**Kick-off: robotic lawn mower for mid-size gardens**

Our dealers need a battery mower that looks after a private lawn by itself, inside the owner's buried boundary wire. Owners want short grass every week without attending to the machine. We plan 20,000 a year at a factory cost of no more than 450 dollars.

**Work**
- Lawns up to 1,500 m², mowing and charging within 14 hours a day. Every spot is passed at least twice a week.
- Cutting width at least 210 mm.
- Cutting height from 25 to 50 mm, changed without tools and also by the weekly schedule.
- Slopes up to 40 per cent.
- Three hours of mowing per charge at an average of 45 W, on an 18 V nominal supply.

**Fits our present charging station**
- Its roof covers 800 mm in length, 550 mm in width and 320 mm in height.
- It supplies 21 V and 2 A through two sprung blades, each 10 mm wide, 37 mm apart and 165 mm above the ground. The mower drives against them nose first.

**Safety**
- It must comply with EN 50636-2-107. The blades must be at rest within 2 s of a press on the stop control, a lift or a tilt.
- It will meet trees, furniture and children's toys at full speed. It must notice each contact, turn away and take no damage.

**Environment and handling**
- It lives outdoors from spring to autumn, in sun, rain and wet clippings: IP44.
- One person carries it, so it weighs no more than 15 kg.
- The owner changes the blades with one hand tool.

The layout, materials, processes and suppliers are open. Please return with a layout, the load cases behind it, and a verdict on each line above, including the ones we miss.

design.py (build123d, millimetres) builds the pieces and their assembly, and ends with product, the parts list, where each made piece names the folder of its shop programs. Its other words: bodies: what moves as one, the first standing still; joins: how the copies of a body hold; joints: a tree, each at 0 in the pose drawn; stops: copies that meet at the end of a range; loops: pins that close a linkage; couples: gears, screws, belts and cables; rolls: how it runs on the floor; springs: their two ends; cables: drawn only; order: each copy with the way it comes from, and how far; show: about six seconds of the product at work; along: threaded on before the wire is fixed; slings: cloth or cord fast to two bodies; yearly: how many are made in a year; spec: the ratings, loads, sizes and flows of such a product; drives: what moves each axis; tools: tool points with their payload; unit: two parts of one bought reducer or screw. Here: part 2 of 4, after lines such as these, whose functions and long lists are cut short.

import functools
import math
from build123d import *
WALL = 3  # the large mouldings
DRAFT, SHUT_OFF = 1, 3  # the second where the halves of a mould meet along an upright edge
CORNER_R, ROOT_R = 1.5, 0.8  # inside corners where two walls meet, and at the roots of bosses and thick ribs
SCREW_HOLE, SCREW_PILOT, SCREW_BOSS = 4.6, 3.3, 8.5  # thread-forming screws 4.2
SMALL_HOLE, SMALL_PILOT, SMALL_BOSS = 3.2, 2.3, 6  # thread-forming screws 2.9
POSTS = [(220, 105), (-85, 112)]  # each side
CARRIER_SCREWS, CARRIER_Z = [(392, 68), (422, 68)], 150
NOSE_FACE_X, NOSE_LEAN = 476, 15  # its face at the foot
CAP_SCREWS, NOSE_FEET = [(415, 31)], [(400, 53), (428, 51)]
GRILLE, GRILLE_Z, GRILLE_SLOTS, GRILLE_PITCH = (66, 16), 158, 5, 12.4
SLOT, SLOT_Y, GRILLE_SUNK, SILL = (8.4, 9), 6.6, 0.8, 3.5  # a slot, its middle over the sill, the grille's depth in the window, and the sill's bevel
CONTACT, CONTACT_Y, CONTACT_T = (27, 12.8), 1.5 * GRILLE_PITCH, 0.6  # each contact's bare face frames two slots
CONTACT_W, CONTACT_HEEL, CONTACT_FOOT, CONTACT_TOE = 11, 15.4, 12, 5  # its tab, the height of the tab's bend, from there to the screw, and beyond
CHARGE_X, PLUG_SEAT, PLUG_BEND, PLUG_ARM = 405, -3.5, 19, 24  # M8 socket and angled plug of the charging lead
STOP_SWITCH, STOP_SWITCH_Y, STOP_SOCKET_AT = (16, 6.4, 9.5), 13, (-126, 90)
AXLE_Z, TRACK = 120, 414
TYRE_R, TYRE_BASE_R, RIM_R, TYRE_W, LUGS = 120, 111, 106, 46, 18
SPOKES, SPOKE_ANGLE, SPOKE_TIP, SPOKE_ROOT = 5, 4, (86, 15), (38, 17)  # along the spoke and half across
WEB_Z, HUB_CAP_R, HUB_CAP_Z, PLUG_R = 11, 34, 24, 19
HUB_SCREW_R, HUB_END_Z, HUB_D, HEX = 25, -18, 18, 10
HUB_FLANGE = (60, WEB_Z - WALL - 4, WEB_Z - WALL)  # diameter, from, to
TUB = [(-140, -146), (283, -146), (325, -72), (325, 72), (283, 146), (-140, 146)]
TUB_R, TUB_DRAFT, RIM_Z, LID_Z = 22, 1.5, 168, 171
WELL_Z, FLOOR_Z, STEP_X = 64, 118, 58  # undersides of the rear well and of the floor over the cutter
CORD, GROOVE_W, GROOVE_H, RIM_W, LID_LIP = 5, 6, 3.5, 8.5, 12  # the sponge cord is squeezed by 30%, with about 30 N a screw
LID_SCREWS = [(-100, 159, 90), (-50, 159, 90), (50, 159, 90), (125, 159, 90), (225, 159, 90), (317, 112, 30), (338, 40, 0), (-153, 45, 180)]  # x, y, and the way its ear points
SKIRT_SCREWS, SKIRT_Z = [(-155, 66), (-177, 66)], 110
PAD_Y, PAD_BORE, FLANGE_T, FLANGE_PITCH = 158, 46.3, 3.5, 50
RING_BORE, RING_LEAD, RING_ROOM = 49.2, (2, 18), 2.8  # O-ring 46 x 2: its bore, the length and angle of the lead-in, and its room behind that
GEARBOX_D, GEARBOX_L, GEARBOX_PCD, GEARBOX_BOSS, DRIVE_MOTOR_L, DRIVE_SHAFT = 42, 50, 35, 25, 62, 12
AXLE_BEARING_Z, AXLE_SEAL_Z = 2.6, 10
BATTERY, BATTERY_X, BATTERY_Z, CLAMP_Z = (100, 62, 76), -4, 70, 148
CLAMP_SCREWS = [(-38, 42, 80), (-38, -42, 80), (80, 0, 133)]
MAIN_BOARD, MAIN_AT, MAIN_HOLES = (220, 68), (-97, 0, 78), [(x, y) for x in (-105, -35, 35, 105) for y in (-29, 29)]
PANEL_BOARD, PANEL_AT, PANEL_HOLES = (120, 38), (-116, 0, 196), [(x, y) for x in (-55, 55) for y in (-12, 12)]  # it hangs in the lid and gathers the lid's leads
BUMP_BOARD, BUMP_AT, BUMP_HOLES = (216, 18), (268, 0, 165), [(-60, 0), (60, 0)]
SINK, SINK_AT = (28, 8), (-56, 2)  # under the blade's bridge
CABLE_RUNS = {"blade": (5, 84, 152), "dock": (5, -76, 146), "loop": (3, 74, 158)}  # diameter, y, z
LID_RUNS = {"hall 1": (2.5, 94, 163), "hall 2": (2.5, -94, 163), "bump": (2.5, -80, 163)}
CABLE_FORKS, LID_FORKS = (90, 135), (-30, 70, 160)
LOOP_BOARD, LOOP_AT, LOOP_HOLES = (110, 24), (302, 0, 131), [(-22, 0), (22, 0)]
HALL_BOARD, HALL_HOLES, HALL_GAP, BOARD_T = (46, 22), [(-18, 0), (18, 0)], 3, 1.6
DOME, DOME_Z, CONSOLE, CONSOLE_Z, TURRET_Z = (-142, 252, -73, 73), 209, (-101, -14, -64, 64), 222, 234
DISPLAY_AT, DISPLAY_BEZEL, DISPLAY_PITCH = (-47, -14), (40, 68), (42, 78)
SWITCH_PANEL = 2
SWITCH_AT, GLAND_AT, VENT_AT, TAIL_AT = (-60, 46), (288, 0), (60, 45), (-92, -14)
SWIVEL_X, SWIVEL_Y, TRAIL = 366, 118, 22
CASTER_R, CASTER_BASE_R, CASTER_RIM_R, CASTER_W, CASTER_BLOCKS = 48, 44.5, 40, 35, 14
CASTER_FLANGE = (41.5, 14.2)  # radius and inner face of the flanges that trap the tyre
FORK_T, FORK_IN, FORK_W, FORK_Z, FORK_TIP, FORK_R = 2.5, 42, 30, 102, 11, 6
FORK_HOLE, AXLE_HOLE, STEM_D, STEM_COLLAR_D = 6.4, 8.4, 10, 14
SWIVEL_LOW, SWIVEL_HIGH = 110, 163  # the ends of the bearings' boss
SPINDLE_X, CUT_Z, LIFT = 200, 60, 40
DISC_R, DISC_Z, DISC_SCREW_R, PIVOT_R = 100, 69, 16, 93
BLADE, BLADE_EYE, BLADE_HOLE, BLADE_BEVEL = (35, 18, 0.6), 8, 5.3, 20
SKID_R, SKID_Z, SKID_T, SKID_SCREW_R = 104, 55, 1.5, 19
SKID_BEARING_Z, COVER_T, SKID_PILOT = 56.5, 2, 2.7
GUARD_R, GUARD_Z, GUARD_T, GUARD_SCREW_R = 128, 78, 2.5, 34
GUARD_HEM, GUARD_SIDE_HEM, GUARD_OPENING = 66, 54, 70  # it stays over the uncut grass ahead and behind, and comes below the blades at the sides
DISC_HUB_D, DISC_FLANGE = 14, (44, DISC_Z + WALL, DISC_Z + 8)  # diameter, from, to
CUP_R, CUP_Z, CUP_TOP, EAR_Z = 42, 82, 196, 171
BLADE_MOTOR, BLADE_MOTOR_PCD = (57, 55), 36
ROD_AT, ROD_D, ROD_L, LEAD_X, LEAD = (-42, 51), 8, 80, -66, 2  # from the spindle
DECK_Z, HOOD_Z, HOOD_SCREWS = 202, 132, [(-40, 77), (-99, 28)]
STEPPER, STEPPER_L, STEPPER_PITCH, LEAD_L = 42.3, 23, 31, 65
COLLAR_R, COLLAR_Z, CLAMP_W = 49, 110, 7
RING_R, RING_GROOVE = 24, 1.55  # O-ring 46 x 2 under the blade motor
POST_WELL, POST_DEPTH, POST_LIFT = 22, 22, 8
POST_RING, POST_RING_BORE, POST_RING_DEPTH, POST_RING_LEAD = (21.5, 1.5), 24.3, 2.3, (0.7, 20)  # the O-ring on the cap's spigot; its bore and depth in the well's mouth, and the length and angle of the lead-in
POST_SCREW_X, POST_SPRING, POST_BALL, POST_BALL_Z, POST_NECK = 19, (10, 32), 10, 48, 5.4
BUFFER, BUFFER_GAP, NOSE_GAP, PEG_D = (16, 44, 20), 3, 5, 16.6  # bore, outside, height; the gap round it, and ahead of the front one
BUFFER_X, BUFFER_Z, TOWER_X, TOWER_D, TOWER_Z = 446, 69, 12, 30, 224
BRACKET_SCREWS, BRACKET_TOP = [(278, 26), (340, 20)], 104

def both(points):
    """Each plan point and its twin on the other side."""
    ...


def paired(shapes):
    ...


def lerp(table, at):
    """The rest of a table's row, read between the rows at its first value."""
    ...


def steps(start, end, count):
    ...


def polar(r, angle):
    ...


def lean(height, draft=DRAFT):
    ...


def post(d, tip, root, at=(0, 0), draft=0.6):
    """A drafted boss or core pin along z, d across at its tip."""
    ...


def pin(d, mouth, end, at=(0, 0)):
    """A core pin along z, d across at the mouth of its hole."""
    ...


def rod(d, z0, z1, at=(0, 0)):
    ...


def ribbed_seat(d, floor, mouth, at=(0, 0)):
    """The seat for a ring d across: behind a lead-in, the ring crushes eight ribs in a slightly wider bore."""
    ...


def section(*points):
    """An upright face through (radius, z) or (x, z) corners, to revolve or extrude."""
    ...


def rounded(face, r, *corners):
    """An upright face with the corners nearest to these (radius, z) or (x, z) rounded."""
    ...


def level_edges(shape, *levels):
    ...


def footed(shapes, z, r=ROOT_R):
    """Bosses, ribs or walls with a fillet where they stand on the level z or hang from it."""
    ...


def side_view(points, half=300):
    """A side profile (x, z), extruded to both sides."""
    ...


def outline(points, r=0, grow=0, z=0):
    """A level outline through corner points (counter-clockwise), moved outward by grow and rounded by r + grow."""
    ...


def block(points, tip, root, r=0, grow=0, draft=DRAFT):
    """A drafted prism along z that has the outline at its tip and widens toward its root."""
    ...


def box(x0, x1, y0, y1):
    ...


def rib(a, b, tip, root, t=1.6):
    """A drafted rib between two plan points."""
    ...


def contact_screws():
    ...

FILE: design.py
def make_contact_carrier():
    half = [(457, 40), (434, 56), (430, 75), (384, 75)]
    with BuildPart() as carrier:
        add(block(half + [(x, -y) for x, y in half[::-1]], CARRIER_Z, CARRIER_Z - WALL, 4))
        add([post(SMALL_BOSS + 1, p[2], CARRIER_Z - 1, p) for p in contact_screws()])
        add([rib((x - 12, y), (x + 5, y), z - 4, CARRIER_Z - 1) for x, y, z in contact_screws()])
        add([rib((x, -half), (x, half), CARRIER_Z - 9, CARRIER_Z - 1) for x, half in ((388, 60), (430, 50))])
        add([hole for p in contact_screws() for hole in (pin(SMALL_PILOT, p[2] + 1, p[2] - 11, p), post(3.4, p[2] - 10.5, CARRIER_Z - WALL - 1, p))], mode=Mode.SUBTRACT)
        add(rod(10.2, CARRIER_Z - WALL, CARRIER_Z, (CHARGE_X, 0)), mode=Mode.SUBTRACT)
        add([rod(SCREW_HOLE, CARRIER_Z - WALL, CARRIER_Z, p) for p in both(CARRIER_SCREWS + CAP_SCREWS)], mode=Mode.SUBTRACT)
    return carrier.part


def make_contact():  # the origin is under its screw
    (width, height), t, turn = CONTACT, CONTACT_T, 90 - NOSE_LEAN
    heel, down, out = Vector(CONTACT_FOOT, 0), Vector(polar(1, -turn)), Vector(polar(1, NOSE_LEAN))
    corner, neck, sill = heel + (lean(t, turn / 2), t), heel + down * (CONTACT_HEEL - height), heel + down * CONTACT_HEEL
    with BuildPart() as contact:
        with BuildSketch(Plane.XZ) as tab:
            Polygon((-CONTACT_TOE, 0), heel, neck, neck + out * t, corner, (-CONTACT_TOE, t), align=None)
            fillet(tab.vertices().sort_by_distance(corner)[0], 4 * t)
            fillet(tab.vertices().sort_by_distance(heel)[0], 3 * t)
        extrude(amount=CONTACT_W / 2, both=True)
        Hole(SMALL_HOLE / 2)
        with BuildSketch(Plane((sill.X, 0, sill.Y), x_dir=(0, 1, 0), z_dir=(out.X, 0, out.Y))):
            with Locations((0, (height + 0.2) / 2)):
                Rectangle(width, height - 0.2)
            with Locations((0, SLOT_Y)), GridLocations(GRILLE_PITCH, 0, 2, 1):
                RectangleRounded(*SLOT, 1.5, mode=Mode.SUBTRACT)
        extrude(amount=t)
    return contact.part


def panel_socket(pins):  # M8 A, front mount
    with BuildPart() as socket:
        add([rod(13, 0, 3), rod(10, -12, 0), *(rod(1.4, -15, -12, polar(1.7, (k + 0.5) * 360 / pins)) for k in range(pins))])
        add(rod(8, -4, 3), mode=Mode.SUBTRACT)
    return socket.part


def make_charge_socket():
    return panel_socket(3)


def make_stop_socket():
    return panel_socket(4)


def make_angled_plug():  # its threaded ring turns on its body
    with BuildPart() as plug:
        add([rod(8, 0, 6.5), rod(10, 6.5, 11), rod(12.5, 11, PLUG_BEND + 6.25)])
        with BuildSketch(Plane.YZ):
            with Locations((0, PLUG_BEND)):
                Circle(5.5)
        extrude(amount=PLUG_ARM)
    return plug.part


# ---------------------------------------------------------------- rear wheels


def star(tip=SPOKE_TIP[0]):
    """The corners of the five spokes."""
    corners = [(SPOKE_ROOT[0], -SPOKE_ROOT[1]), (tip, -SPOKE_TIP[1]), (tip, SPOKE_TIP[1]), SPOKE_ROOT]
    return [tuple(Vector(p).rotate(Axis.Z, k * 360 / SPOKES))[:2] for k in range(SPOKES) for p in corners]


def hub_screws():
    return [polar(HUB_SCREW_R, k * 360 / SPOKES) for k in range(SPOKES)]


def rim_seat():
    """The crowned face (radius, z) on which the tyre is moulded."""
    return [(RIM_R - 0.3, -TYRE_W / 2), (RIM_R, 0), (RIM_R - 0.3, TYRE_W / 2 - 3)]


def make_wheel():
    side = TYRE_W / 2
    face = [*rim_seat(), (RIM_R - 2.6, side - 3), (RIM_R - 3, side), (RIM_R - 7, side)]
    dish = [(RIM_R - 11, WEB_Z - 0.5), (34, -7)]
    back = [(RIM_R - 3.4, side - 6), (RIM_R - 5.8, side - 4), (RIM_R - 9, WEB_Z - 3), (34, -10), (0, -10)]
    with BuildPart() as room:
        revolve(rounded(section((0, -side - 1), (RIM_R - 2.8, -side - 1), *back), 1, *back[:2]), Axis.Z)
        add(block(star(RIM_R - 18), WEB_Z - WALL, -12, grow=-1.5, draft=15))
        fillet(room.faces().filter_by(Plane.XY).filter_by_position(Axis.Z, WEB_Z - WALL - 0.1, WEB_Z - WALL + 0.1).edges(), CORNER_R)
        add([rib(polar(56, a), polar(RIM_R, a), 6 - side, side) for a in range(36, 360, 72)], mode=Mode.SUBTRACT)
    with BuildPart() as wheel:
        revolve(section((0, -side), (RIM_R, -side), (RIM_R, *lerp(dish[::-1], RIM_R)), dish[1], (0, dish[1][1])), Axis.Z)
        add(block(star(RIM_R - 10), WEB_Z + 5, -9, grow=0.6 - lean(5, 15), draft=15))  # the spokes rise out of the dish
        fillet(wheel.edges(Select.NEW), ROOT_R)
        add(rod(2 * dish[0][0] + 3, -side, WEB_Z), mode=Mode.INTERSECT)
        revolve(rounded(section((RIM_R - 14, -side), *face, (RIM_R - 11, WEB_Z - 0.6), (RIM_R - 14, WEB_Z - 1.6)), CORNER_R, dish[0]), Axis.Z)
        add([fin.rotate(Axis.Z, -SPOKE_ANGLE) for fin in lug_fins()])  # a fin in each lug keys the tyre
        add(room.part, mode=Mode.SUBTRACT)
        add([rod(HUB_D + 0.2, 0, WEB_Z), *(rod(SCREW_HOLE, 0, WEB_Z, p) for p in hub_screws())], mode=Mode.SUBTRACT)
    return wheel.part


def staggered(count, plan, length):
    """Two rows of lugs that start at the tyre's middle, one half a pitch behind the other; plan gives their outline at a level."""
    rows = [Solid.make_loft([plan(0), plan(way * length)], ruled=True) for way in (1, -1)]
    return [lug.rotate(Axis.Z, 270 + (k + shift) * 360 / count) for lug, shift in zip(rows, (0, 0.5)) for k in range(count)]


def tread(count, root_r, tip_r, root, tip, length):
    corners = [(root_r, -root / 2), (tip_r, -tip / 2), (tip_r, tip / 2), (root_r, root / 2)]
    return staggered(count, lambda z: outline(corners, grow=-lean(z, 1.5), z=z), length)


def lug_fins():
    def plan(z):
        seat, thinner = lerp([p[::-1] for p in rim_seat()], z)[0] - 0.1, lean(z, 1.5)
        half = [(seat - 1, 3.2), (seat, 3.2), (seat, 1.7 - thinner), (TYRE_R - 4 - thinner, 1.4 - thinner)]
        fin = Face(outline([(r, -y) for r, y in half] + half[::-1], z=z))
        return fin.fillet_2d(ROOT_R, fin.vertices().sort_by_distance((seat, 0, z))[:2]).outer_wire()

    return staggered(LUGS, plan, TYRE_W / 2 - 6)


def make_tyre():
    side = TYRE_W / 2
    with BuildPart() as tyre:
        revolve(section(*rim_seat()[::-1], (TYRE_BASE_R - 1.5, -side), (TYRE_BASE_R, 1.5 - side), (TYRE_BASE_R + 0.5, 0), (TYRE_BASE_R, side - 1.5), (TYRE_BASE_R - 1.5, side), (RIM_R - 0.3, side)), Axis.Z)
        add(tread(LUGS, TYRE_BASE_R - 2, TYRE_R, 19, 11, side - 2))
        add(lug_fins(), mode=Mode.SUBTRACT)
    return tyre.part


def make_spoke_trim():
    with BuildPart() as trim:
        add(block(star(), WEB_Z + 4.5, WEB_Z, 4))
        add(block(star(), WEB_Z + 2, WEB_Z + 5, 4, -1.8), mode=Mode.SUBTRACT)
        Hole(HUB_CAP_R - 3)
    return trim.part


def make_wheel_cover():
    top, seat = WEB_Z + 4.2, HUB_CAP_Z - 2
    foot, corner = (HUB_CAP_R, top + 1.6), (HUB_CAP_R - 2.8, seat - 0.5)  # of the cap's wall, outside and inside
    with BuildPart() as cover:
        add(block(star(), top, WEB_Z + 2, 4, -2.2))
        revolve(rounded(section((0, top - 1), (HUB_CAP_R + 2.2, top - 1), (HUB_CAP_R + 2, top + 0.8), foot, (HUB_CAP_R - 0.4, seat), (HUB_CAP_R - 1, seat + 1.3), (HUB_CAP_R - 2.6, HUB_CAP_Z), (0, HUB_CAP_Z)), 1, foot), Axis.Z)
        revolve(rounded(section((0, WEB_Z), (HUB_CAP_R - 2.4, WEB_Z), corner, (PLUG_R + 3.4, seat - 0.5), (PLUG_R + 3, seat - 2.5), (0, seat - 2.5)), 1.2, corner), Axis.Z, mode=Mode.SUBTRACT)
        add([post(8, WEB_Z, seat, p) - pin(SCREW_PILOT, WEB_Z - 1, seat + 1, p) for p in hub_screws()])
        add([post(2 * PLUG_R, seat, HUB_CAP_Z, draft=2), rod(2 * PLUG_R - 4, seat - 3, seat)], mode=Mode.SUBTRACT)
    return cover.part


def make_hub_plug():
    seat = HUB_CAP_Z - 2
    bead = [(PLUG_R - 2.1, seat - 2.5), (PLUG_R - 1.4, seat - 2.9), (PLUG_R - 2.6, seat - 5)]  # snaps behind the cover's wall
    with BuildPart() as plug:
        revolve(section((0, HUB_CAP_Z), (PLUG_R - 0.9, HUB_CAP_Z), (PLUG_R - 0.4, seat + 1.4), (PLUG_R - 0.3, seat), (PLUG_R - 2.1, seat), *bead, (PLUG_R - 3.9, seat - 5), (PLUG_R - 4.1, seat), (0, seat)), Axis.Z)
    return plug.part


def make_wheel_hub():
    with BuildPart() as hub:
        add([rod(HUB_D, HUB_END_Z, WEB_Z), rod(*HUB_FLANGE)])
        fillet(hub.edges().filter_by(GeomType.CIRCLE).group_by(Axis.Z)[1].sort_by(SortBy.RADIUS)[0], 2)
        with BuildSketch():
            RegularPolygon(HEX / 2 + 0.06, 6, major_radius=False)
            with Locations(hub_screws()):
                Circle(SCREW_HOLE / 2)
        extrude(amount=30, both=True, mode=Mode.SUBTRACT)
    return hub.part


# ---------------------------------------------------------------- wheel drives; z runs outward from the tub's pad


def flange_screws():
    return [(a * FLANGE_PITCH / 2, b * FLANGE_PITCH / 2) for a in (-1, 1) for b in (-1, 1)]


def gearbox_screws():
    return [polar(GEARBOX_PCD / 2, a) for a in range(0, 360, 90)]


def make_motor_flange():
    half, shoulder, lead = FLANGE_PITCH / 2 + 7, RING_BORE / 2 - 0.15, RING_LEAD[0]
    with BuildPart() as flange:
        add(block(box(-half, half, -half, half), FLANGE_T, 0, 7))
        add(post(27, AXLE_SEAL_Z + 7.5, 1))
        revolve(section((GEARBOX_D / 2 + 0.2, 0), (shoulder, 0), (shoulder, -lead), (23, -lead), (23, -lead - 3), (22.7, -lead - 6), (GEARBOX_D / 2 + 0.4, -lead - 6)), Axis.Z)  # spigot for the O-ring; its shoulder pushes the ring past the tub's lead-in
        add([rib(polar(13, a), polar(29, a), 11, 1) for a in range(45, 360, 90)])
        add([rod(GEARBOX_BOSS + 0.1, 0, AXLE_BEARING_Z), ribbed_seat(21, AXLE_BEARING_Z + 5, AXLE_BEARING_Z), post(18.6, AXLE_BEARING_Z + 4, AXLE_SEAL_Z + 1, draft=3), rod(22, AXLE_SEAL_Z, 20)], mode=Mode.SUBTRACT)  # bearing 6801, seal 12 x 22 x 7
        add([rod(SCREW_HOLE, 0, FLANGE_T, p) for p in flange_screws() + gearbox_screws()], mode=Mode.SUBTRACT)
    return flange.part


def make_gearbox():
    with BuildPart() as gearbox:
        add(rod(GEARBOX_D, -GEARBOX_L, 0))
        chamfer(gearbox.edges(), 0.5)
        add(rod(GEARBOX_BOSS, 0, 2.5))
        add([rod(GEARBOX_D + 1, z, z + 0.6) - rod(GEARBOX_D - 0.8, z, z + 0.6) for z in (-12, 4 - GEARBOX_L)], mode=Mode.SUBTRACT)
        add([rod(DRIVE_SHAFT + 0.2, -10, 3), rod(17, 2, 3), *(rod(4, -9, 0, p) for p in gearbox_screws())], mode=Mode.SUBTRACT)
    return gearbox.part


def make_drive_motor():
    end = -GEARBOX_L - DRIVE_MOTOR_L
    with BuildPart() as motor:
        add([rod(GEARBOX_D - 0.4, end + 10, -GEARBOX_L), rod(GEARBOX_D - 4, end, end + 10)])  # the can, and the cap over the Hall board
        fillet(motor.faces().sort_by(Axis.Z)[0].edges(), 2)
        with Locations((-GEARBOX_D / 2 + 3, 0, end + 5)):
            Box(6, 16, 6)  # keyed eight-way socket
    return motor.part


def hex_ends():
    start = TRACK / 2 + HUB_END_Z - PAD_Y
    return start, start + WEB_Z - HUB_END_Z - 0.5


def make_drive_shaft():
    start, end = hex_ends()
    with BuildPart() as shaft:
        add(rod(DRIVE_SHAFT, -9.8, start))
        with BuildSketch(Plane.XY.offset(start)):
            RegularPolygon(HEX / 2, 6, major_radius=False)
        extrude(amount=end - start)
        add(rod(6, end - 15, end), mode=Mode.SUBTRACT)
    return shaft.part


def make_shaft_seal():
    with BuildPart() as seal:
        revolve(section((6.6, 7), (11, 7), (11, 0), (9.6, 0), (9.6, 5.4), (8, 5.4), (8, 1), (6.6, 1), (6, 2), (6.6, 3.5)), Axis.Z)
    return seal.part


def make_o_ring():
    with BuildPart() as o_ring:
        Torus(24, 1)
    return o_ring.part


# ---------------------------------------------------------------- casters


def make_caster_half():
    side, (flange, seat) = CASTER_W / 2, CASTER_FLANGE
    web = [(13.4, side - 2.5), (CASTER_RIM_R - 2.9, side - 3.8)]  # its inner face, from the hub to the rim
    with BuildPart() as half:
        revolve(rounded(section((9.5, 0), (13, 0), *web, (CASTER_RIM_R - 2.7, 0), (CASTER_RIM_R - 0.3, 0), (CASTER_RIM_R, seat), (flange, seat), (flange - 0.1, side - 1.5), (14, side), (9.8, side)), CORNER_R, *web), Axis.Z)
        add(ribbed_seat(22, side - 7, side), mode=Mode.SUBTRACT)  # bearing 608
        add([rib(polar(12, a), polar(CASTER_RIM_R - 1.5, a), 2, side - 2.2, 1.4) for a in range(0, 360, 60)])
        peg, socket = polar(26, 60), polar(26, -60)  # they locate the halves for welding
        add([post(4, 0, side - 2.2, peg), post(3, -3, 0, peg), post(5.6, 0, side - 2.2, socket)])
        add(pin(3.2, 0, 10, socket), mode=Mode.SUBTRACT)
    return half.part


def make_caster_tyre():
    side, (flange, seat), bore = CASTER_W / 2 - 1.5, CASTER_FLANGE, CASTER_RIM_R - 0.7  # stretched by 1% on the rim
    half = [(bore + 0.3, seat), (flange + 0.1, seat), (flange + 0.2, side), (CASTER_BASE_R - 1.5, side), (CASTER_BASE_R - 0.4, side - 2)]
    with BuildPart() as tyre:
        revolve(section((bore, 0), *half, (CASTER_BASE_R, 0), *((r, -z) for r, z in half[::-1])), Axis.Z)
        add(tread(CASTER_BLOCKS, CASTER_BASE_R - 1.5, CASTER_R, 13, 9, side - 2.5))
    return tyre.part


def fork_leg():
    """The side outline (x, z) of a fork leg: straight down from the crown, then back to the axle."""
    knee = FORK_Z - 8
    return [(FORK_W / 2, knee), (FORK_TIP - TRAIL - 3, CASTER_R - FORK_TIP), (-TRAIL - FORK_TIP, CASTER_R - FORK_TIP), (-TRAIL - FORK_TIP, CASTER_R + 5), (-FORK_W / 2, knee)]


def make_fork():
    top = FORK_Z + FORK_T
    with BuildPart() as fork:
        with BuildSketch(Plane.YZ) as channel:
            Rectangle(FORK_IN + 2 * FORK_T, top, align=(Align.CENTER, Align.MIN))
            fillet(channel.vertices().group_by(Axis.Y)[-1], 2 * FORK_T)
            RectangleRounded(FORK_IN, 2 * FORK_Z, FORK_T, mode=Mode.SUBTRACT)
        extrude(amount=50, both=True)
        with BuildSketch(Plane.XZ) as leg:
            Polygon((-FORK_W / 2, top + 1), *fork_leg()[::-1], (FORK_W / 2, top + 1), align=None)
            fillet(leg.vertices().filter_by_position(Axis.Y, 0, FORK_Z), FORK_R)
            with Locations((-TRAIL, CASTER_R)):
                Circle(AXLE_HOLE / 2, mode=Mode.SUBTRACT)
        extrude(amount=40, both=True, mode=Mode.INTERSECT)
        add(rod(FORK_HOLE, FORK_Z, top), mode=Mode.SUBTRACT)
    return fork.part


def stem_sizes():
    """Height of the caster stem's collar, its whole length, and the depth of the threads in its ends."""
    return SWIVEL_LOW - FORK_Z - FORK_T, SWIVEL_HIGH - FORK_Z - FORK_T - 0.2, 12


def make_caster_stem():
    collar, length, thread = stem_sizes()
    with BuildPart() as stem:
        add([rod(STEM_COLLAR_D, 0, collar), rod(STEM_D, collar, length)])  # bearings 6000
        chamfer([edges[0] for edges in (stem.edges().group_by(Axis.Z)[k] for k in (0, -1))], 0.5)
        for face, way, d, core in ((0, 1, 6, 5), (length, -1, 5, 4.2)):
            revolve(section(*((r, face + way * z) for r, z in ((0, 0), (d / 2, 0), (d / 2, thread), (core / 2, thread), (core / 2, thread + 3), (0, thread + 3 + 0.18 * core)))), Axis.Z, mode=Mode.SUBTRACT)
    return stem.part


# ---------------------------------------------------------------- chassis


def at_spindle(points):
    return [(SPINDLE_X + x, y) for x, y in points]


def rod_seats(z0, z1):
    """From the spindle: the left guide rod's hole, and the slot in which the right one finds the pitch of the cup's bushes."""
    (x, y), r = ROD_AT, ROD_D / 2 + 0.05
    return [rod(2 * r, z0, z1, ROD_AT), block(box(x - r, x + r, -y - r - 0.5, -y + r + 0.5), z0, z1, r - 0.4, draft=0)]


def board_screws(place, holes):
    return [tuple((place * Pos(*p)).position) for p in holes]


MAIN_PLACE, LOOP_PLACE = Pos(*MAIN_AT) * Rot(0, 0, -90), Pos(*LOOP_AT) * Rot(0, 0, 90)
HANGING = Rot(180, 0, 0) * Rot(0, 0, -90)  # a board in the lid: its x runs to the left, its y forward, and its parts hang down
PANEL_PLACE, BUMP_PLACE = Pos(*PANEL_AT) * HANGING, Pos(*BUMP_AT) * HANGING


def drive_place(side, y=PAD_Y):
    return Plane((0, side * y, AXLE_Z), x_dir=(1, 0, 0), z_dir=(0, side, 0)).location


def tub_body(inset):
    """The tub's outside, or the room that lies so far within it."""
    rings = [outline(TUB, TUB_R, -inset - lean(RIM_Z - z, TUB_DRAFT), z) for z in (WELL_Z + inset, RIM_Z + inset)]
    step = (STEP_X + 10 - inset, FLOOR_Z + inset)
    with BuildPart() as body:
        add(Solid.make_loft(rings, ruled=True))
        extrude(rounded(section((STEP_X - inset - 2, WELL_Z - 10), step, (400, FLOOR_Z + inset), (400, WELL_Z - 10)), CORNER_R + inset, step), 200, both=True, mode=Mode.SUBTRACT)
        fillet(body.edges(Select.NEW) + level_edges(body, WELL_Z + inset), 7 - inset)
    return body.part


def screw_boss(at, tip, root, d=SCREW_BOSS, pilot=SCREW_PILOT):
    """A boss whose hole runs down to the wall at its root."""
    way = 1 if tip > root else -1
    return post(d, tip, root - way, at) - pin(pilot, tip + way, root - 2 * way, at)


def blind_boss(at, mouth, end):
    """The boss, and the hole in it, for a screw from below that must not come through a sealed floor."""
    return post(SCREW_BOSS, end + 2, mouth + 1, at), pin(SCREW_PILOT, mouth - 1, end, at)


def ear(at, tip, root, wide):
    """The web that carries a lid screw and flares out to the rim."""
    return Pos(*at[:2]) * Rot(0, 0, at[2]) * block([(-6, -wide / 2 - 7), (2.6, -0.35 * wide), (2.6, 0.35 * wide), (-6, wide / 2 + 7)], tip, root, grow=-lean(root - tip))


def fork_slots(runs, forks, mouth, play):
    """The slots in which the leads lie, open toward the level mouth."""
    return [block(box(x - 3, x + 3, y - d / 2 - play, y + d / 2 + play), z + math.copysign(d / 2 + 0.2, z - mouth), mouth) for x in forks for d, y, z in runs.values()]


def tub_hull():
    """The tub without the motor pads, which the mould's slides form."""
    well, floor, under = WELL_Z + WALL, FLOOR_Z + WALL, RIM_Z - GROOVE_H - WALL
    length, width, _ = BATTERY
    swivel, spindle, rod_at = (SWIVEL_X, SWIVEL_Y), (SPINDLE_X, 0), at_spindle([ROD_AT])[0]
    arm_roots, web_z = [(278, 142), (299, 106), (318, 66)], FLOOR_Z + 8
    hangers = both([*((*p, SKIRT_Z) for p in SKIRT_SCREWS), (*BRACKET_SCREWS[1], FLOOR_Z)])
    bracket_boss, bracket_hole = blind_boss(BRACKET_SCREWS[0], FLOOR_Z, FLOOR_Z + 11)
    hanger_ribs = [rib(SKIRT_SCREWS[1], (TUB[0][0] + 2.5, SKIRT_SCREWS[1][1]), SKIRT_Z + 2, SWIVEL_HIGH, 2), rib(BRACKET_SCREWS[1], (TUB[2][0] - 2.5, BRACKET_SCREWS[1][1]), web_z, SWIVEL_HIGH, 2)]
    cradle_ends = [rib((BATTERY_X + x, -20), (BATTERY_X + x, 20), BATTERY_Z + 20, well - 1, 2) for x in (-length / 2 - 1.6, length / 2 + 1.6)]
    with BuildPart() as channel:  # for the seal
        add(block(TUB, under - 5, under, TUB_R, -0.4, draft=0))
        add(Solid.make_loft([outline(TUB, TUB_R, grow, z) for grow, z in ((-1, under - 1), (RIM_W + 0.05, under), (RIM_W + 0.1, SWIVEL_HIGH), (RIM_W, RIM_Z))], ruled=True))
        fillet(channel.edges(Select.NEW), CORNER_R)
    with BuildPart() as tub:
        add(tub_body(0))
        add(paired([post(31, SWIVEL_LOW, SWIVEL_HIGH, swivel), *(rib(p, swivel, web_z, SWIVEL_HIGH - 1, 2) for p in arm_roots)]))  # caster arms
        fillet([e for e in tub.edges(Select.NEW) if e.length > 10 and (e % 0.5).Z ** 2 > 0.9], CORNER_R)
        add(paired([block([(274, 148), (316, 60), (SWIVEL_X + 6, SWIVEL_Y - 14), (SWIVEL_X + 2, SWIVEL_Y + 15)], under - 1.5, SWIVEL_HIGH)]))
        fillet(level_edges(tub.edges(Select.NEW), under - 1.5), 1)
        add([post(SCREW_BOSS, p[2], SWIVEL_HIGH, p) for p in hangers] + paired(hanger_ribs))  # they carry the rear skirt and the bump bracket
        fillet([e for e in tub.edges(Select.NEW) if e.length > 10 and (e % 0.5).Z ** 2 > 0.9], CORNER_R)
        add(channel.part)
        add([post(SCREW_BOSS + 1.4 - 2 * lean(tip - SWIVEL_HIGH, 0.6), tip, SWIVEL_HIGH, p) for p in both(LID_SCREWS) for tip in (RIM_Z - 14, RIM_Z)])
        add(paired([ear(p, tip, SWIVEL_HIGH, SCREW_BOSS + 1) for p in LID_SCREWS for tip in (under + 0.3, RIM_Z - GROOVE_H)]))
        add(paired([rib(p, tuple(Vector(p[:2]) - polar(16, p[2])), RIM_Z - 13, under, 1.8) for p in LID_SCREWS if p[2] % 90 == 0]))  # gussets; the slanted ear stands on the caster arm
        add(tub_body(WALL), mode=Mode.SUBTRACT)
        add(block(TUB, RIM_Z - GROOVE_H, RIM_Z + 1, TUB_R, GROOVE_W) - block(TUB, RIM_Z + 1, RIM_Z - GROOVE_H - 1, TUB_R, -0.1), mode=Mode.SUBTRACT)
        add([pin(SCREW_PILOT, RIM_Z + 1, RIM_Z - 12, p) for p in both(LID_SCREWS)], mode=Mode.SUBTRACT)
        add(paired([bracket_boss]))
        fillet(tub.edges(Select.NEW), ROOT_R)
        add([*paired([bracket_hole]), *(hole for p in hangers for hole in (pin(SCREW_PILOT, p[2] - 1, p[2] + 13, p), post(4.5, p[2] + 12, RIM_Z, p)))], mode=Mode.SUBTRACT)
        add(paired([ribbed_seat(26, SWIVEL_LOW + 8, SWIVEL_LOW, swivel), ribbed_seat(26, SWIVEL_HIGH - 8, SWIVEL_HIGH, swivel), post(23.4, SWIVEL_LOW, SWIVEL_HIGH, swivel)]), mode=Mode.SUBTRACT)  # bearings 6000
        add(post(2 * COLLAR_R, COLLAR_Z, FLOOR_Z + 1, spindle))  # seat of the bellows
        fillet(tub.edges(Select.NEW), ROOT_R)
        add(post(2 * COLLAR_R - 6, COLLAR_Z - 1, floor + 1, spindle), mode=Mode.SUBTRACT)
        add(paired([post(ROD_D + 6, EAR_Z - LIFT, floor - 1, rod_at)]))
        fillet(tub.edges(Select.NEW), CORNER_R)
        add([Pos(spindle) * seat for seat in rod_seats(DECK_Z - ROD_L, EAR_Z)], mode=Mode.SUBTRACT)
        for _, y, z in CABLE_RUNS.values():  # forks that hold the cables clear of the cutter
            add(footed([rib((x, y - 7.5), (x, y + 7.5), z + 6, floor - 1, 1.8) for x in CABLE_FORKS], floor))
        add(fork_slots(CABLE_RUNS, CABLE_FORKS, RIM_Z, 0.1), mode=Mode.SUBTRACT)
        add([rib((x, -120), (x, 120), floor + 8, floor - 1) for x in (90, 266)] + paired([rib((72, 66), (280, 66), floor + 7, floor - 1)]))
        add(paired([rib((BATTERY_X - 20, width / 2 + 1.6), (BATTERY_X + 40, width / 2 + 1.6), BATTERY_Z + 20, well - 1, 2)]) + cradle_ends)  # battery cradle
        fillet(tub.edges(Select.NEW), ROOT_R)
        add([rib((BATTERY_X + x, -width / 2 - 2), (BATTERY_X + x, width / 2 + 2), BATTERY_Z, well - 1, 2) for x in (-25, 0, 25)])
        add([screw_boss(p, p[2], well if p[0] < STEP_X else floor) for p in CLAMP_SCREWS] + [screw_boss(p, HOOD_Z, floor) for p in both(at_spindle(HOOD_SCREWS))])
        fillet([e for e in tub.edges(Select.NEW) if e.length > math.pi * SCREW_BOSS], ROOT_R)
        add([screw_boss(p, p[2], well, SMALL_BOSS, SMALL_PILOT) for p in board_screws(MAIN_PLACE, MAIN_HOLES)])
        add([screw_boss(p, p[2], floor, SMALL_BOSS, SMALL_PILOT) for p in board_screws(LOOP_PLACE, LOOP_HOLES)])
    return tub.part


def make_tub():
    root = TUB[-1][1] - PAD_Y - 3
    with BuildPart() as pad:
        add(post(54, 0, root))
        add([post(SCREW_BOSS, 0, root, p) for p in flange_screws()])
        add([rib((0.7 * x, 0.7 * y), (x, y), -1, root, 2) for x, y in flange_screws()])
        fillet([e for e in pad.edges(Select.NEW) if e.length > 10], 1.2)
        add([pin(SCREW_PILOT, 1, root + 3.5, p) for p in flange_screws()], mode=Mode.SUBTRACT)
    (lead, angle), r = RING_LEAD, RING_BORE / 2
    mouth = [(r, -lead), (r + lean(lead, angle), 0)]
    gland = rounded(section((0, -lead - RING_ROOM), (r, -lead - RING_ROOM), *mouth, (r + 2, 0), (r + 2, 1), (0, 1)), 0.4, *mouth)
    bore = [pin(PAD_BORE + 0.1, 1, root - 4), Solid.revolve(gland, 360, Axis.Z)]
    with BuildPart() as tub:
        add(tub_hull())
        add([drive_place(side) * pad.part for side in (1, -1)])
        fillet([e for e in tub.edges(Select.NEW) if abs(e.center().Y) > TUB[-1][1] - WALL], ROOT_R)
        add([drive_place(side) * tool for side in (1, -1) for tool in bore], mode=Mode.SUBTRACT)
    return tub.part


def make_lid_seal():
    path = outline(TUB, TUB_R, GROOVE_W / 2, RIM_Z - GROOVE_H / 2)
    with BuildPart() as seal:
        with BuildSketch(Plane(path @ 0, z_dir=path % 0)):
            Circle(CORD / 2)
        sweep(path=path)
    return seal.part


def hall_places():
    """Under each post's well, with room for the plug's pins."""
    return [Pos(*p, LID_Z - POST_DEPTH - WALL - HALL_GAP) * Rot(180, 0, 90) for p in both(POSTS)]


def post_screws():
    return [(x + way * POST_SCREW_X, y) for x, y in both(POSTS) for way in (1, -1)]

def post_gland():
    """The room for the O-ring in the mouth of a post's well."""
    (lead, angle), r = POST_RING_LEAD, POST_RING_BORE / 2
    mouth = [(r, -lead), (r + lean(lead, angle), 0)]
    return Solid.revolve(rounded(section((0, -POST_RING_DEPTH), (r, -POST_RING_DEPTH), *mouth, (r + 2, 0), (r + 2, 1), (0, 1)), 0.3, *mouth), 360, Axis.Z)


def display_screws():
    return [(DISPLAY_AT[0] + a * DISPLAY_PITCH[0] / 2, DISPLAY_AT[1] + b * DISPLAY_PITCH[1] / 2) for a in (1, -1) for b in (1, -1)]


def make_lid():
    turret = box(SPINDLE_X + LEAD_X - 50, SPINDLE_X + LEAD_X + 28, -28, 28)
    full = CORNER_R + WALL  # the outside of a corner; less where the keypad or the seal needs the flat
    humps = [(box(*DOME), DOME_Z, RIM_Z, 16, full, CORNER_R), (box(*CONSOLE), CONSOLE_Z, DOME_Z - WALL, 8, WALL, WALL), (turret, TURRET_Z, DOME_Z - WALL, 8, full, full)]  # plan, top, foot; radii in plan, at the top and under the foot
    tower, peg_top = (TOWER_X, 0), TOWER_Z + BUFFER[2] + 1
    with BuildPart() as lid:
        add(block(TUB, LID_Z, RIM_Z, TUB_R, RIM_W))
        add(paired([web for p in LID_SCREWS for web in (post(SCREW_BOSS + 4, LID_Z, RIM_Z, p), ear(p, LID_Z, RIM_Z, SCREW_BOSS + 5))]))
        for plan, top, foot, r, edge, _ in humps:
            add(block(plan, top, foot + 1, r))
            fillet(lid.edges(Select.NEW), CORNER_R)
            fillet(level_edges(lid, top), edge)
        add([post(TOWER_D, TOWER_Z, DOME_Z - 1, tower, DRAFT), post(PEG_D - 0.3, peg_top, TOWER_Z - 1, tower)])  # the rear buffer's seat
        fillet(lid.edges(Select.NEW), CORNER_R)
        add(footed([rib((CONSOLE[1] - 1, 0), (turret[0][0] + 1, 0), CONSOLE_Z - WALL - 1, DOME_Z - 1, 2.4)], DOME_Z))
        for plan, top, foot, r, _, edge in humps:
            add(block(plan, top - WALL, foot - 1, r, -WALL), mode=Mode.SUBTRACT)
            fillet(lid.edges(Select.NEW), edge)
            fillet(level_edges(lid, top - WALL), CORNER_R)
        add([post(TOWER_D - 2 * WALL, TOWER_Z - WALL, DOME_Z - 5, tower, DRAFT), post(PEG_D - 2 * WALL, peg_top - WALL, DOME_Z, tower)], mode=Mode.SUBTRACT)
        fillet(level_edges(lid, TOWER_Z - WALL, peg_top - WALL), CORNER_R)
        lip = block(TUB, RIM_Z - LID_LIP, RIM_Z + 1, TUB_R, -WALL - 0.8) - block(TUB, RIM_Z + 2, RIM_Z - LID_LIP - 1, TUB_R, -WALL - 3)  # it locates the lid and keeps its edge straight between the screws
        add(lip - block(box(*DOME), RIM_Z + 2, RIM_Z - LID_LIP - 1, 16, CORNER_R - WALL + 1))
        add(Pos(SWITCH_AT) * block(box(-13, 13, -9, 9), CONSOLE_Z - SWITCH_PANEL, CONSOLE_Z - 5, 2, draft=30), mode=Mode.SUBTRACT)  # thinner where the switch snaps in
        add(paired([rib((x, DOME[3] - 0.5), (x, 140), LID_Z + 5, LID_Z - 1) for x in (-30, 40, 110, 180)]))
        add([post(POST_WELL + 4.5, LID_Z - POST_DEPTH - WALL, LID_Z - 1, p) for p in both(POSTS)])
        fillet(lid.edges(Select.NEW), CORNER_R)
        add([post(POST_WELL, LID_Z - POST_DEPTH, LID_Z + 1, p) for p in both(POSTS)], mode=Mode.SUBTRACT)
        add([Pos(*p, LID_Z) * post_gland() for p in both(POSTS)], mode=Mode.SUBTRACT)
        add([screw_boss(p, p[2], RIM_Z, SMALL_BOSS, SMALL_PILOT) for place in hall_places() for p in board_screws(place, HALL_HOLES)])
        add([screw_boss(p, p[2], DOME_Z - WALL, SMALL_BOSS, SMALL_PILOT) for p in board_screws(PANEL_PLACE, PANEL_HOLES)])
        add([post(SMALL_BOSS, tip, root, p) for p in board_screws(BUMP_PLACE, BUMP_HOLES) for tip, root in ((p[2], RIM_Z + 1), (p[2] + 11, LID_Z - 1))])
        add([pin(SMALL_PILOT, p[2] - 1, p[2] + 9, p) for p in board_screws(BUMP_PLACE, BUMP_HOLES)], mode=Mode.SUBTRACT)
        add([rib((x, y - 4), (x, y + 4), z - 4, RIM_Z + 1, 1.8) for x in LID_FORKS for _, y, z in LID_RUNS.values()])  # forks that grip the sensors' leads
        add(fork_slots(LID_RUNS, LID_FORKS, RIM_Z - LID_LIP, -0.03), mode=Mode.SUBTRACT)
        add([post(SMALL_BOSS + 0.5, LID_Z - 10, LID_Z - 1, p) for p in post_screws()])
        add([pin(SMALL_PILOT, LID_Z + 1, LID_Z - 8, p) for p in post_screws()], mode=Mode.SUBTRACT)
        add([screw_boss(p, CONSOLE_Z - 12, CONSOLE_Z - WALL, SMALL_BOSS, SMALL_PILOT) for p in display_screws()])
        add([rod(SCREW_HOLE, RIM_Z, LID_Z, p) for p in both(LID_SCREWS)] + [rod(12.2, RIM_Z, LID_Z, GLAND_AT), rod(10.2, RIM_Z, LID_Z, STOP_SOCKET_AT), rod(5, DOME_Z - WALL, DOME_Z, VENT_AT)], mode=Mode.SUBTRACT)
        with BuildSketch(Plane.XY.offset(CONSOLE_Z)):
            with Locations(DISPLAY_AT):
                Rectangle(DISPLAY_BEZEL[0] - 6, DISPLAY_BEZEL[1] - 6)
            with Locations(SWITCH_AT):
                Rectangle(19.4, 13)
            with Locations(TAIL_AT):
                RectangleRounded(3, 14, 1)
        extrude(amount=-WALL, mode=Mode.SUBTRACT)
    return lid.part


def make_bump_bracket():
    half, peg, hem = [(BUFFER_X + 11, 11), (BUFFER_X - 21, 14), (346, 30), (268, 37)], (BUFFER_X, 0), BUFFER_Z + BUFFER[2]
    plan = half + [(x, -y) for x, y in half[::-1]]

    def upright(edge):
        return abs((edge % 0.5).Y) < 0.9 and abs((edge % 0.5).Z) > 0.9

    def channel(inset):
        top = [(470, BRACKET_TOP), (376 - inset / 4, BRACKET_TOP), (348 - inset / 4, FLOOR_Z), (260, FLOOR_Z)]  # it dips under the charging plug
        roof = [(x, z - inset) for x, z in top]
        profile = rounded(rounded(section((260, hem - inset), (470, hem - inset), *roof), 10 + inset, roof[1]), 10 - inset, roof[2])
        body = block(plan, FLOOR_Z + 1, hem - 5, 6, -inset).intersect(Solid.extrude(profile.moved(Pos(0, -50, 0)), (0, 100, 0))).solid()
        return body.fillet(CORNER_R + WALL - inset, [e for e in body.edges() if e.bounding_box().min.Z > hem + 1 and not upright(e)])

    with BuildPart() as bracket:
        add(channel(0))
        add(channel(WALL), mode=Mode.SUBTRACT)
        add([post(PEG_D - 0.3, BUFFER_Z, hem + 1, peg), post(21, hem + 0.2, BRACKET_TOP - 1, peg)])
        add(rib((BUFFER_X - 60, 0), (BUFFER_X - 7, 0), hem + 1, BRACKET_TOP - 1, 2))
        add([post(PEG_D - 4, BUFFER_Z + WALL, hem + 4, peg) - post(SCREW_BOSS, BUFFER_Z + 12, BUFFER_Z, peg), post(PEG_D, hem + WALL, BRACKET_TOP + 1, peg)], mode=Mode.SUBTRACT)
        add([pin(SCREW_PILOT, BUFFER_Z - 1, BUFFER_Z + 13, peg), *(rod(SCREW_HOLE, FLOOR_Z - WALL, FLOOR_Z, p) for p in both(BRACKET_SCREWS))], mode=Mode.SUBTRACT)
    return bracket.part


def make_buffer():  # microcellular polyurethane: 7 mm of squeeze take the chassis's 1.1 J at about 300 N
    bore, outside, height = BUFFER
    inner, outer, draft = bore / 2, outside / 2, lean(height / 2, 1.5)
    with BuildPart() as buffer:
        with BuildSketch(Plane.XZ) as ring_section:
            Polygon((inner + draft, 0), (outer - draft, 0), (outer, height / 2), (outer - draft, height), (inner + draft, height), (inner, height / 2), align=None)
            fillet([v for k in (0, -1) for v in ring_section.vertices().group_by(Axis.Y)[k]], 3)
        revolve(axis=Axis.Z)
    return buffer.part


def make_battery():
    length, width, height = BATTERY
    with BuildPart() as pack:
        with BuildSketch():
            RectangleRounded(length, width, 10)
        extrude(amount=height)
        fillet(pack.edges().filter_by(Axis.Z, reverse=True), 2)
    return pack.part


def make_battery_clamp():
    (x, y, low), _, (front, _, high) = CLAMP_SCREWS
    leg, t = BATTERY[1] / 2 + 1, WALL
    hat = [(leg, CLAMP_Z), (leg + 1, low), (y + 6, low), (y + 5.9, low + t), (leg + 1 + t, low + t), (leg + t, CLAMP_Z + t)]
    tongue = [(x, CLAMP_Z), (front - 10, CLAMP_Z), (front - 9.5, high), (front + 6, high), (front + 5.9, high + t), (front - 6.5, high + t), (front - 7, CLAMP_Z + t), (x, CLAMP_Z + t)]
    with BuildPart() as clamp:
        with BuildSketch(Plane.YZ.offset(x)):
            Polygon(*hat, *((-a, z) for a, z in hat[::-1]), align=None)
        extrude(amount=14, both=True)
        add(block(box(x - 9, x + 9, -60, 60), CLAMP_Z + 5, low - 1, draft=SHUT_OFF), mode=Mode.INTERSECT)
        add(side_view(tongue) & block(box(x - 5, front + 10, -16, 16), CLAMP_Z + 5, high - 1, draft=SHUT_OFF))
        add(paired([rib((x, 12), (front - 9, 12), CLAMP_Z + t + 5, CLAMP_Z + 1)]))
        add([rod(SCREW_HOLE, p[2], p[2] + t, p) for p in CLAMP_SCREWS], mode=Mode.SUBTRACT)
    return clamp.part


def make_foam_pad():
    with BuildPart() as pad:
        Box(80, 28, 3, align=(Align.CENTER, Align.CENTER, Align.MIN))
    return pad.part


def bare_board(size, holes):
    with BuildPart() as board:
        with BuildSketch():
            RectangleRounded(*size, 2)
            with Locations(holes):
                Circle(SMALL_HOLE / 2, mode=Mode.SUBTRACT)
        extrude(amount=BOARD_T)
    return board.part


def make_main_board():
    return bare_board(MAIN_BOARD, MAIN_HOLES)


def make_heat_sink():
    side, height = SINK
    with BuildPart() as sink:
        Box(side, side, 1.5, align=(Align.CENTER, Align.CENTER, Align.MIN))
        with GridLocations((side - 1) / 6, 0, 7, 1):
            Box(1, side, height, align=(Align.CENTER, Align.CENTER, Align.MIN))
    return sink.part


def make_loop_board():
    return bare_board(LOOP_BOARD, LOOP_HOLES)


def make_hall_board():
    return bare_board(HALL_BOARD, HALL_HOLES)


def make_panel_board():
    return bare_board(PANEL_BOARD, PANEL_HOLES)


def make_bump_board():
    return bare_board(BUMP_BOARD, BUMP_HOLES)


def make_display():
    with BuildPart() as display:
        with BuildSketch():
            Rectangle(DISPLAY_PITCH[0] + 6, DISPLAY_PITCH[1] + 6)
            with GridLocations(*DISPLAY_PITCH, 2, 2):
                Circle(SMALL_HOLE / 2, mode=Mode.SUBTRACT)
        extrude(amount=-BOARD_T)
        Box(*DISPLAY_BEZEL, 8.7, align=(Align.CENTER, Align.CENTER, Align.MIN))
    return display.part


def make_keypad():
    with BuildPart() as keypad:
        with BuildSketch():
            with Locations((-12, 0)):
                RectangleRounded(78, 86, 4)
            Rectangle(*DISPLAY_BEZEL, mode=Mode.SUBTRACT)
        extrude(amount=0.8)
        with BuildSketch():
            with Locations((-32, 0)), GridLocations(0, 16, 1, 5):
                Circle(6)
        extrude(amount=1.4)
    return keypad.part


def make_keypad_window():
    with BuildPart() as window:
        Box(*DISPLAY_BEZEL, 0.8, align=(Align.CENTER, Align.CENTER, Align.MIN))
    return window.part


def make_main_switch():
    with BuildPart() as switch:
        add([block(box(-10.5, 10.5, -7.5, 7.5), 2, 0, draft=0), block(box(-9.45, 9.45, -6.35, 6.35), -12.5, 0, draft=0)])
        add(side_view([(-8.3, 2), (8.3, 2), (8.3, 5), (0, 3), (-8.3, 2.4)], 5))  # the rocker under its boot
        add([side_view([(end * 9.4, 0.2 - SWITCH_PANEL), (end * 10.15, -0.4 - SWITCH_PANEL), (end * 9.4, -8)], 2.9) for end in (1, -1)])  # snap wedges
        with Locations((0, 0, -16), (7, 0, -16)):
            Box(0.8, 4.8, 8)
    return switch.part


def make_gland():
    with BuildPart() as gland:
        with BuildSketch():
            RegularPolygon(7.5, 6, major_radius=False)
        extrude(amount=3.5)
        revolve(section((0, -8), (6, -8), (6, 5.5), (8.3, 5.5), (8.3, 17), (6, 22), (0, 22)), Axis.Z)
        Hole(2.5)
    return gland.part


def make_gland_nut():
    return nut(12, 15, 2.8)


def make_vent():
    with BuildPart() as vent:
        add(rod(13, 0, 0.4))
    return vent.part


# ---------------------------------------------------------------- cutter; origin on the ground under the spindle


def blade_motor_screws():
    return [polar(BLADE_MOTOR_PCD / 2, a) for a in range(45, 360, 90)]


def disc_screws():
    return [polar(DISC_SCREW_R, a) for a in range(45, 360, 90)]


def skid_screws():
    return [polar(SKID_SCREW_R, a) for a in range(60, 360, 120)]


def guard_screws():
    return [polar(GUARD_SCREW_R, a) for a in range(0, 360, 90)]


def stepper_screws():
    return [(LEAD_X + a * STEPPER_PITCH / 2, b * STEPPER_PITCH / 2) for a in (1, -1) for b in (1, -1)]


def make_motor_cup():
    floor, under, ear = CUP_Z + WALL, CUP_TOP - WALL, ROD_AT
    half = [(-8, CUP_R - 1), (ear[0] + 2, ear[1] + 8), (ear[0] - 8, ear[1] + 3), (LEAD_X - 14, 12)]
    with BuildPart() as cup:
        add(post(2 * CUP_R, CUP_Z, CUP_TOP))
        add(paired([post(19, EAR_Z, CUP_TOP, ear), rib((ear[0] / 2, ear[1] / 2), ear, EAR_Z + 2, CUP_TOP, 2), rib((-30, 14), (LEAD_X - 8, 14), CUP_TOP - 14, CUP_TOP, 2)]))
        fillet([e for e in cup.edges(Select.NEW) if e.center().Z < under], CORNER_R)
        add([block(half + [(x, -y) for x, y in half[::-1]], under, CUP_TOP, 4, 1), post(2 * CUP_R + 6, under, CUP_TOP), *paired([post(23, under, CUP_TOP, ear)])])  # the shelf runs round the rim and the bosses
        fillet([e for e in level_edges(cup, under) if e.is_interior], 1.2)
        add(post(2 * (CUP_R - 2.5), floor, CUP_TOP + 1), mode=Mode.SUBTRACT)
        fillet(level_edges(cup, floor), CORNER_R)
        add([blind_boss(p, CUP_Z, CUP_Z + 10)[0] for p in guard_screws()])
        add([blind_boss(p, CUP_Z, CUP_Z + 10)[1] for p in guard_screws()], mode=Mode.SUBTRACT)
        revolve(section((24.2, CUP_Z - 7), (25.8, CUP_Z - 7), (26, CUP_Z + 1), (24, CUP_Z + 1)), Axis.Z)  # labyrinth round the hub
        revolve(section((RING_R - 1.2, floor), (RING_R - 1.2, floor - RING_GROOVE), (RING_R + 1.4, floor - RING_GROOVE), (RING_R + 1.4, floor)), Axis.Z, mode=Mode.SUBTRACT)  # the O-ring lies outside the screws
        add([rod(22.2, CUP_Z, floor), *(rod(SCREW_HOLE, CUP_Z, floor, p) for p in blade_motor_screws())], mode=Mode.SUBTRACT)
        add(paired([ribbed_seat(12, EAR_Z + 8, EAR_Z, ear), ribbed_seat(12, CUP_TOP - 8, CUP_TOP, ear), post(10, EAR_Z, CUP_TOP, ear)]), mode=Mode.SUBTRACT)  # bushes 8 x 12 x 8
        add([rod(10.4, under, CUP_TOP, (LEAD_X, 0)), *paired([rod(3.4, under, CUP_TOP, (LEAD_X, 8))])], mode=Mode.SUBTRACT)
    return cup.part


def make_blade_guard():
    t, r, roof = GUARD_T, GUARD_R, GUARD_Z - 4
    gap = Solid.make_loft([outline(box(-2 * r, 2 * r, -GUARD_OPENING, GUARD_OPENING), grow=lean(GUARD_HEM - z, 45), z=z) for z in (GUARD_HEM, GUARD_SIDE_HEM - 1)], ruled=True)
    with BuildPart() as guard:
        revolve(section((27, GUARD_Z), (46, GUARD_Z), (r - 5, roof), (r - t - 0.6, roof - 2), (r - t, GUARD_SIDE_HEM), (r, GUARD_SIDE_HEM), (r - 0.6, roof - 1), (r - 4, roof + t), (46, GUARD_Z + t), (27.1, GUARD_Z + t)), Axis.Z)
        add(gap, mode=Mode.SUBTRACT)
        with PolarLocations(0, 12, 15):
            add(rib((48, 0), (r - 5, 0), CUP_Z + 2, roof) & side_view([(40, GUARD_Z + 1), (r, roof + 1), (r, CUP_Z - 3), (60, CUP_Z + 1), (40, CUP_Z - 2)]))
        add([post(10, CUP_Z, GUARD_Z + 1, p) for p in guard_screws()])
        add([rod(SCREW_HOLE, GUARD_Z, CUP_Z, p) for p in guard_screws()], mode=Mode.SUBTRACT)
    return guard.part


def make_lift_hood():
    half = [(0, 67), (-56, 67), (-90, 26)]
    plan = half + [(x, -y) for x, y in half[::-1]]
    feet = [box(x - 7, x + 7, min(y, 0.8 * y) - 6, max(y, 0.8 * y) + 6) for x, y in both(HOOD_SCREWS[:1])] + [box(x - 6, x + 24, y - 7, y + 7) for x, y in both(HOOD_SCREWS[1:])]
    with BuildPart() as hood:
        add(block(plan, DECK_Z + WALL, HOOD_Z, 8, draft=0.8))
        fillet(level_edges(hood, DECK_Z + WALL), 2.5)  # the stepper needs the rest of the flat
        add([block(foot, HOOD_Z + WALL, HOOD_Z, 4) for foot in feet])
        fillet(level_edges(hood.edges(Select.NEW), HOOD_Z + WALL), CORNER_R)
        add(block(plan, DECK_Z, HOOD_Z - 1, 8, -WALL, 0.8), mode=Mode.SUBTRACT)
        fillet(level_edges(hood, DECK_Z), CORNER_R)
        add(side_view([(-33, DECK_Z + 5), (-29, HOOD_Z - 2), (20, HOOD_Z - 2), (20, DECK_Z + 5)]), mode=Mode.SUBTRACT)  # open toward the cup
        add(paired([post(ROD_D + 6, CUP_TOP, DECK_Z + 1, ROD_AT)]))
        add(rod_seats(CUP_TOP, DECK_Z), mode=Mode.SUBTRACT)
        add([rod(22.3, DECK_Z, DECK_Z + WALL, (LEAD_X, 0)), *(rod(3.4, DECK_Z, DECK_Z + WALL, p) for p in stepper_screws())], mode=Mode.SUBTRACT)
        add([rod(SCREW_HOLE, HOOD_Z, HOOD_Z + WALL, p) for p in both(HOOD_SCREWS)], mode=Mode.SUBTRACT)
    return hood.part


def make_guide_rod():
    with BuildPart() as guide:
        add(rod(ROD_D, 0, ROD_L))
        chamfer(guide.edges().filter_by(GeomType.CIRCLE), 0.5)
    return guide.part


def make_lift_motor():  # the origin is on its flange; the screw hangs down
    with BuildPart() as motor:
        Box(STEPPER, STEPPER, STEPPER_L, align=(Align.CENTER, Align.CENTER, Align.MIN))
        chamfer(motor.edges().filter_by(Axis.Z), 4.5)
        add(rod(22, -2, 0))
        with Locations((-STEPPER / 2, 0, STEPPER_L - 6)):
            Box(5, 16, 7)  # keyed socket
        add([rod(8.2, -2, 8), *(rod(3, 0, 4.5, (x - LEAD_X, y)) for x, y in stepper_screws())], mode=Mode.SUBTRACT)
    return motor.part


def make_lead_screw():
    with BuildPart() as lead:
        add(rod(8, -LEAD_L, 7.8))
        chamfer(lead.edges().group_by(Axis.Z)[0], 1)
    return lead.part


def make_lead_nut():
    with BuildPart() as lead_nut:
        add([rod(22, 0, 3.5), rod(10.2, -11.5, 0)])
        add([rod(8, -12, 4), *paired([rod(3, 0, 4, (0, 8))])], mode=Mode.SUBTRACT)
    return lead_nut.part


def make_blade_motor():  # the origin is on its flange
    d, length = BLADE_MOTOR
    with BuildPart() as motor:
        add(rod(d, 0, length))
        fillet(motor.edges().group_by(Axis.Z)[-1], 4)
        add([rod(22, -2, 0), rod(24, length, length + 3)])
        with Locations((0, 19, length + 2)):
            Box(18, 6, 6)  # keyed eight-way socket
        add([rod(12.2, -2, 10), *(rod(4, 0, 8, p) for p in blade_motor_screws())], mode=Mode.SUBTRACT)
    return motor.part


def make_blade_shaft():
    with BuildPart() as shaft:
        add([rod(8, SKID_BEARING_Z + 0.3, CUP_Z - 2), rod(12, CUP_Z - 2, CUP_Z + WALL + 9.8)])  # the hub is clamped against the shoulder
        with Locations((3.2, 0, CUP_Z - 2)):
            Box(2, 8, 40, align=(Align.MIN, Align.CENTER, Align.MAX), mode=Mode.SUBTRACT)  # the flat
        add(rod(4, SKID_BEARING_Z, SKID_BEARING_Z + 12), mode=Mode.SUBTRACT)
    return shaft.part


def flatted_bore():
    """For the blade motor's shaft, 8 with a flat."""
    return Face(Wire.make_circle(4.06)).split(Plane.YZ.offset(3.26), Keep.BOTTOM)


def make_disc_hub():
    with BuildPart() as hub:
        add([post(12, SKID_BEARING_Z + 7, SKID_BEARING_Z + 8, draft=10), rod(DISC_HUB_D, SKID_BEARING_Z + 8, CUP_Z - 2), rod(*DISC_FLANGE)])
        with BuildSketch(Plane.XY.offset(SKID_Z)):
            add(flatted_bore())
            with Locations(disc_screws()):
                Circle(2)
        extrude(amount=40, mode=Mode.SUBTRACT)
    return hub.part


def make_blade_disc():
    low, bore = CUT_Z + 0.5, DISC_HUB_D / 2 + 0.1
    pivots = [polar(PIVOT_R, a) for a in range(0, 360, 120)]
    with BuildPart() as disc:
        revolve(section((bore, DISC_Z), (44, DISC_Z), (56, low), (DISC_R - 1, low), (DISC_R, low + 1), (DISC_R + 0.3, low + 8), (DISC_R - 2.2, low + 8), (DISC_R - 2.5, low + WALL), (57, low + WALL), (45, DISC_Z + WALL), (bore, DISC_Z + WALL)), Axis.Z)
        add([rib(polar(54, a), polar(DISC_R - 1.5, a), low + 7, low + 2.5) for a in range(0, 360, 60)])
        add([post(10, low + 9, low + 1, p) for p in pivots])
        add([rod(5, low, low + 7, p) for p in pivots] + [rod(SCREW_HOLE, DISC_Z, DISC_Z + WALL, p) for p in disc_screws()], mode=Mode.SUBTRACT)
    return disc.part


def make_blade():  # the origin is under its eye
    length, width, t = BLADE
    with BuildPart() as blade:
        with BuildSketch():
            with Locations((length / 2 - BLADE_EYE, 0)):
                Rectangle(length, width)
            Circle(BLADE_HOLE / 2, mode=Mode.SUBTRACT)
        extrude(amount=t)
        with BuildSketch(Plane.YZ):
            for side in (1, -1):
                Polygon((side * width / 2, 0), (side * width / 2, 1), (side * (width / 2 - 1 / lean(1, BLADE_BEVEL)), 1), align=None)
        extrude(amount=length, both=True, mode=Mode.SUBTRACT)  # both edges cut
    return blade.part


def make_blade_screw():  # the origin is on its shoulder
    with BuildPart() as shoulder_screw:
        add([screw(4, 5.5, 10, 2.2).moved(Pos(0, 0, 1)), rod(5, 0, 1), rod(4, -5.5, 0)])
    return shoulder_screw.part


def make_skid_hub():
    with BuildPart() as hub:
        add([post(48, SKID_Z + 2.5, SKID_Z), post(27, SKID_BEARING_Z + 9, SKID_Z + 1), *(post(SMALL_BOSS + 0.5, SKID_Z + 10, SKID_Z + 1, p) for p in skid_screws())])
        add([ribbed_seat(22, SKID_BEARING_Z + 7, SKID_Z), rod(18, SKID_Z, SKID_BEARING_Z + 9), *(pin(SKID_PILOT, SKID_Z - 1, SKID_Z + 11, p) for p in skid_screws())], mode=Mode.SUBTRACT)  # bearing 608
    return hub.part


def skid_holes():
    """Place and diameter; the three large holes reach the blade screws."""
    return [((0, 0), 19), *((p, SMALL_HOLE) for p in skid_screws()), *((polar(PIVOT_R, a), 12) for a in range(0, 360, 120))]


def make_skid_plate():
    with BuildPart() as plate:
        with BuildSketch():
            Circle(SKID_R)
            for at, d in skid_holes():
                with Locations(at):
                    Circle(d / 2, mode=Mode.SUBTRACT)
        extrude(amount=SKID_T)
    return plate.part


def make_bearing_cover():  # z = 0 lies on the skid plate
    with BuildPart() as cover:
        revolve(section((0, 0.7), (6, 0.7), (7, 0), (25, 0), (24.9, 0.8), (23.5, COVER_T), (0, COVER_T)), Axis.Z)
        with Locations([(*p, COVER_T) for p in skid_screws()]):
            CounterSinkHole(SMALL_HOLE / 2, 3, counter_sink_angle=90)
    return cover.part


def folds(low, high, inner, outer, count, t):
    """The outline (radius, z) of a bellows: two cuffs, each (bore radius, z0, z1), and the folds between them."""
    line = [(outer if k % 2 else inner, z) for k, z in enumerate(steps(low[2], high[1], 2 * count))][1:-1]
    inside = [(low[0], low[1]), (low[0], low[2] + t / 2), *((r - (2 * t if k % 2 == 0 else 0), z) for k, (r, z) in enumerate(line)), (high[0], high[1] - t / 2), (high[0], high[2])]
    outside = [(low[0] + 2, low[1]), (low[0] + 2, low[2] - t / 2), *((r + (0 if k % 2 == 0 else 2 * t), z) for k, (r, z) in enumerate(line)), (high[0] + 2, high[1] + t / 2), (high[0] + 2, high[2])]
    return inside + outside[::-1]


def make_bellows():
    with BuildPart() as bellows:
        revolve(section(*folds((CUP_R, CUP_Z, CUP_Z + CLAMP_W + 1.6), (COLLAR_R, COLLAR_Z, FLOOR_Z), CUP_R + 2, COLLAR_R + 11, 3, 1.8)), Axis.Z)
        revolve(section((CUP_R, CUP_Z - 1.2), (CUP_R + 2.7, CUP_Z - 1.2), (CUP_R + 2.8, CUP_Z + 0.3), (CUP_R + 2, CUP_Z + 0.55), (CUP_R, CUP_Z + 0.55)), Axis.Z)  # the lip keeps the clamp on its cuff
        chamfer(bellows.faces().sort_by(Axis.Z)[-1].inner_wires()[0].edges(), ROOT_R)  # clears the root of the tub's collar
    return bellows.part


def ear_clamp(r):
    with BuildPart() as clamp:
        add([rod(2 * r + 1.2, 0, CLAMP_W), block(box(-4, 4, r - 1, r + 4), 0, CLAMP_W, draft=0)])
        add([rod(2 * r, 0, CLAMP_W), block(box(-3.4, 3.4, r + 1, r + 3.4), 0, CLAMP_W, draft=0)], mode=Mode.SUBTRACT)
    return clamp.part
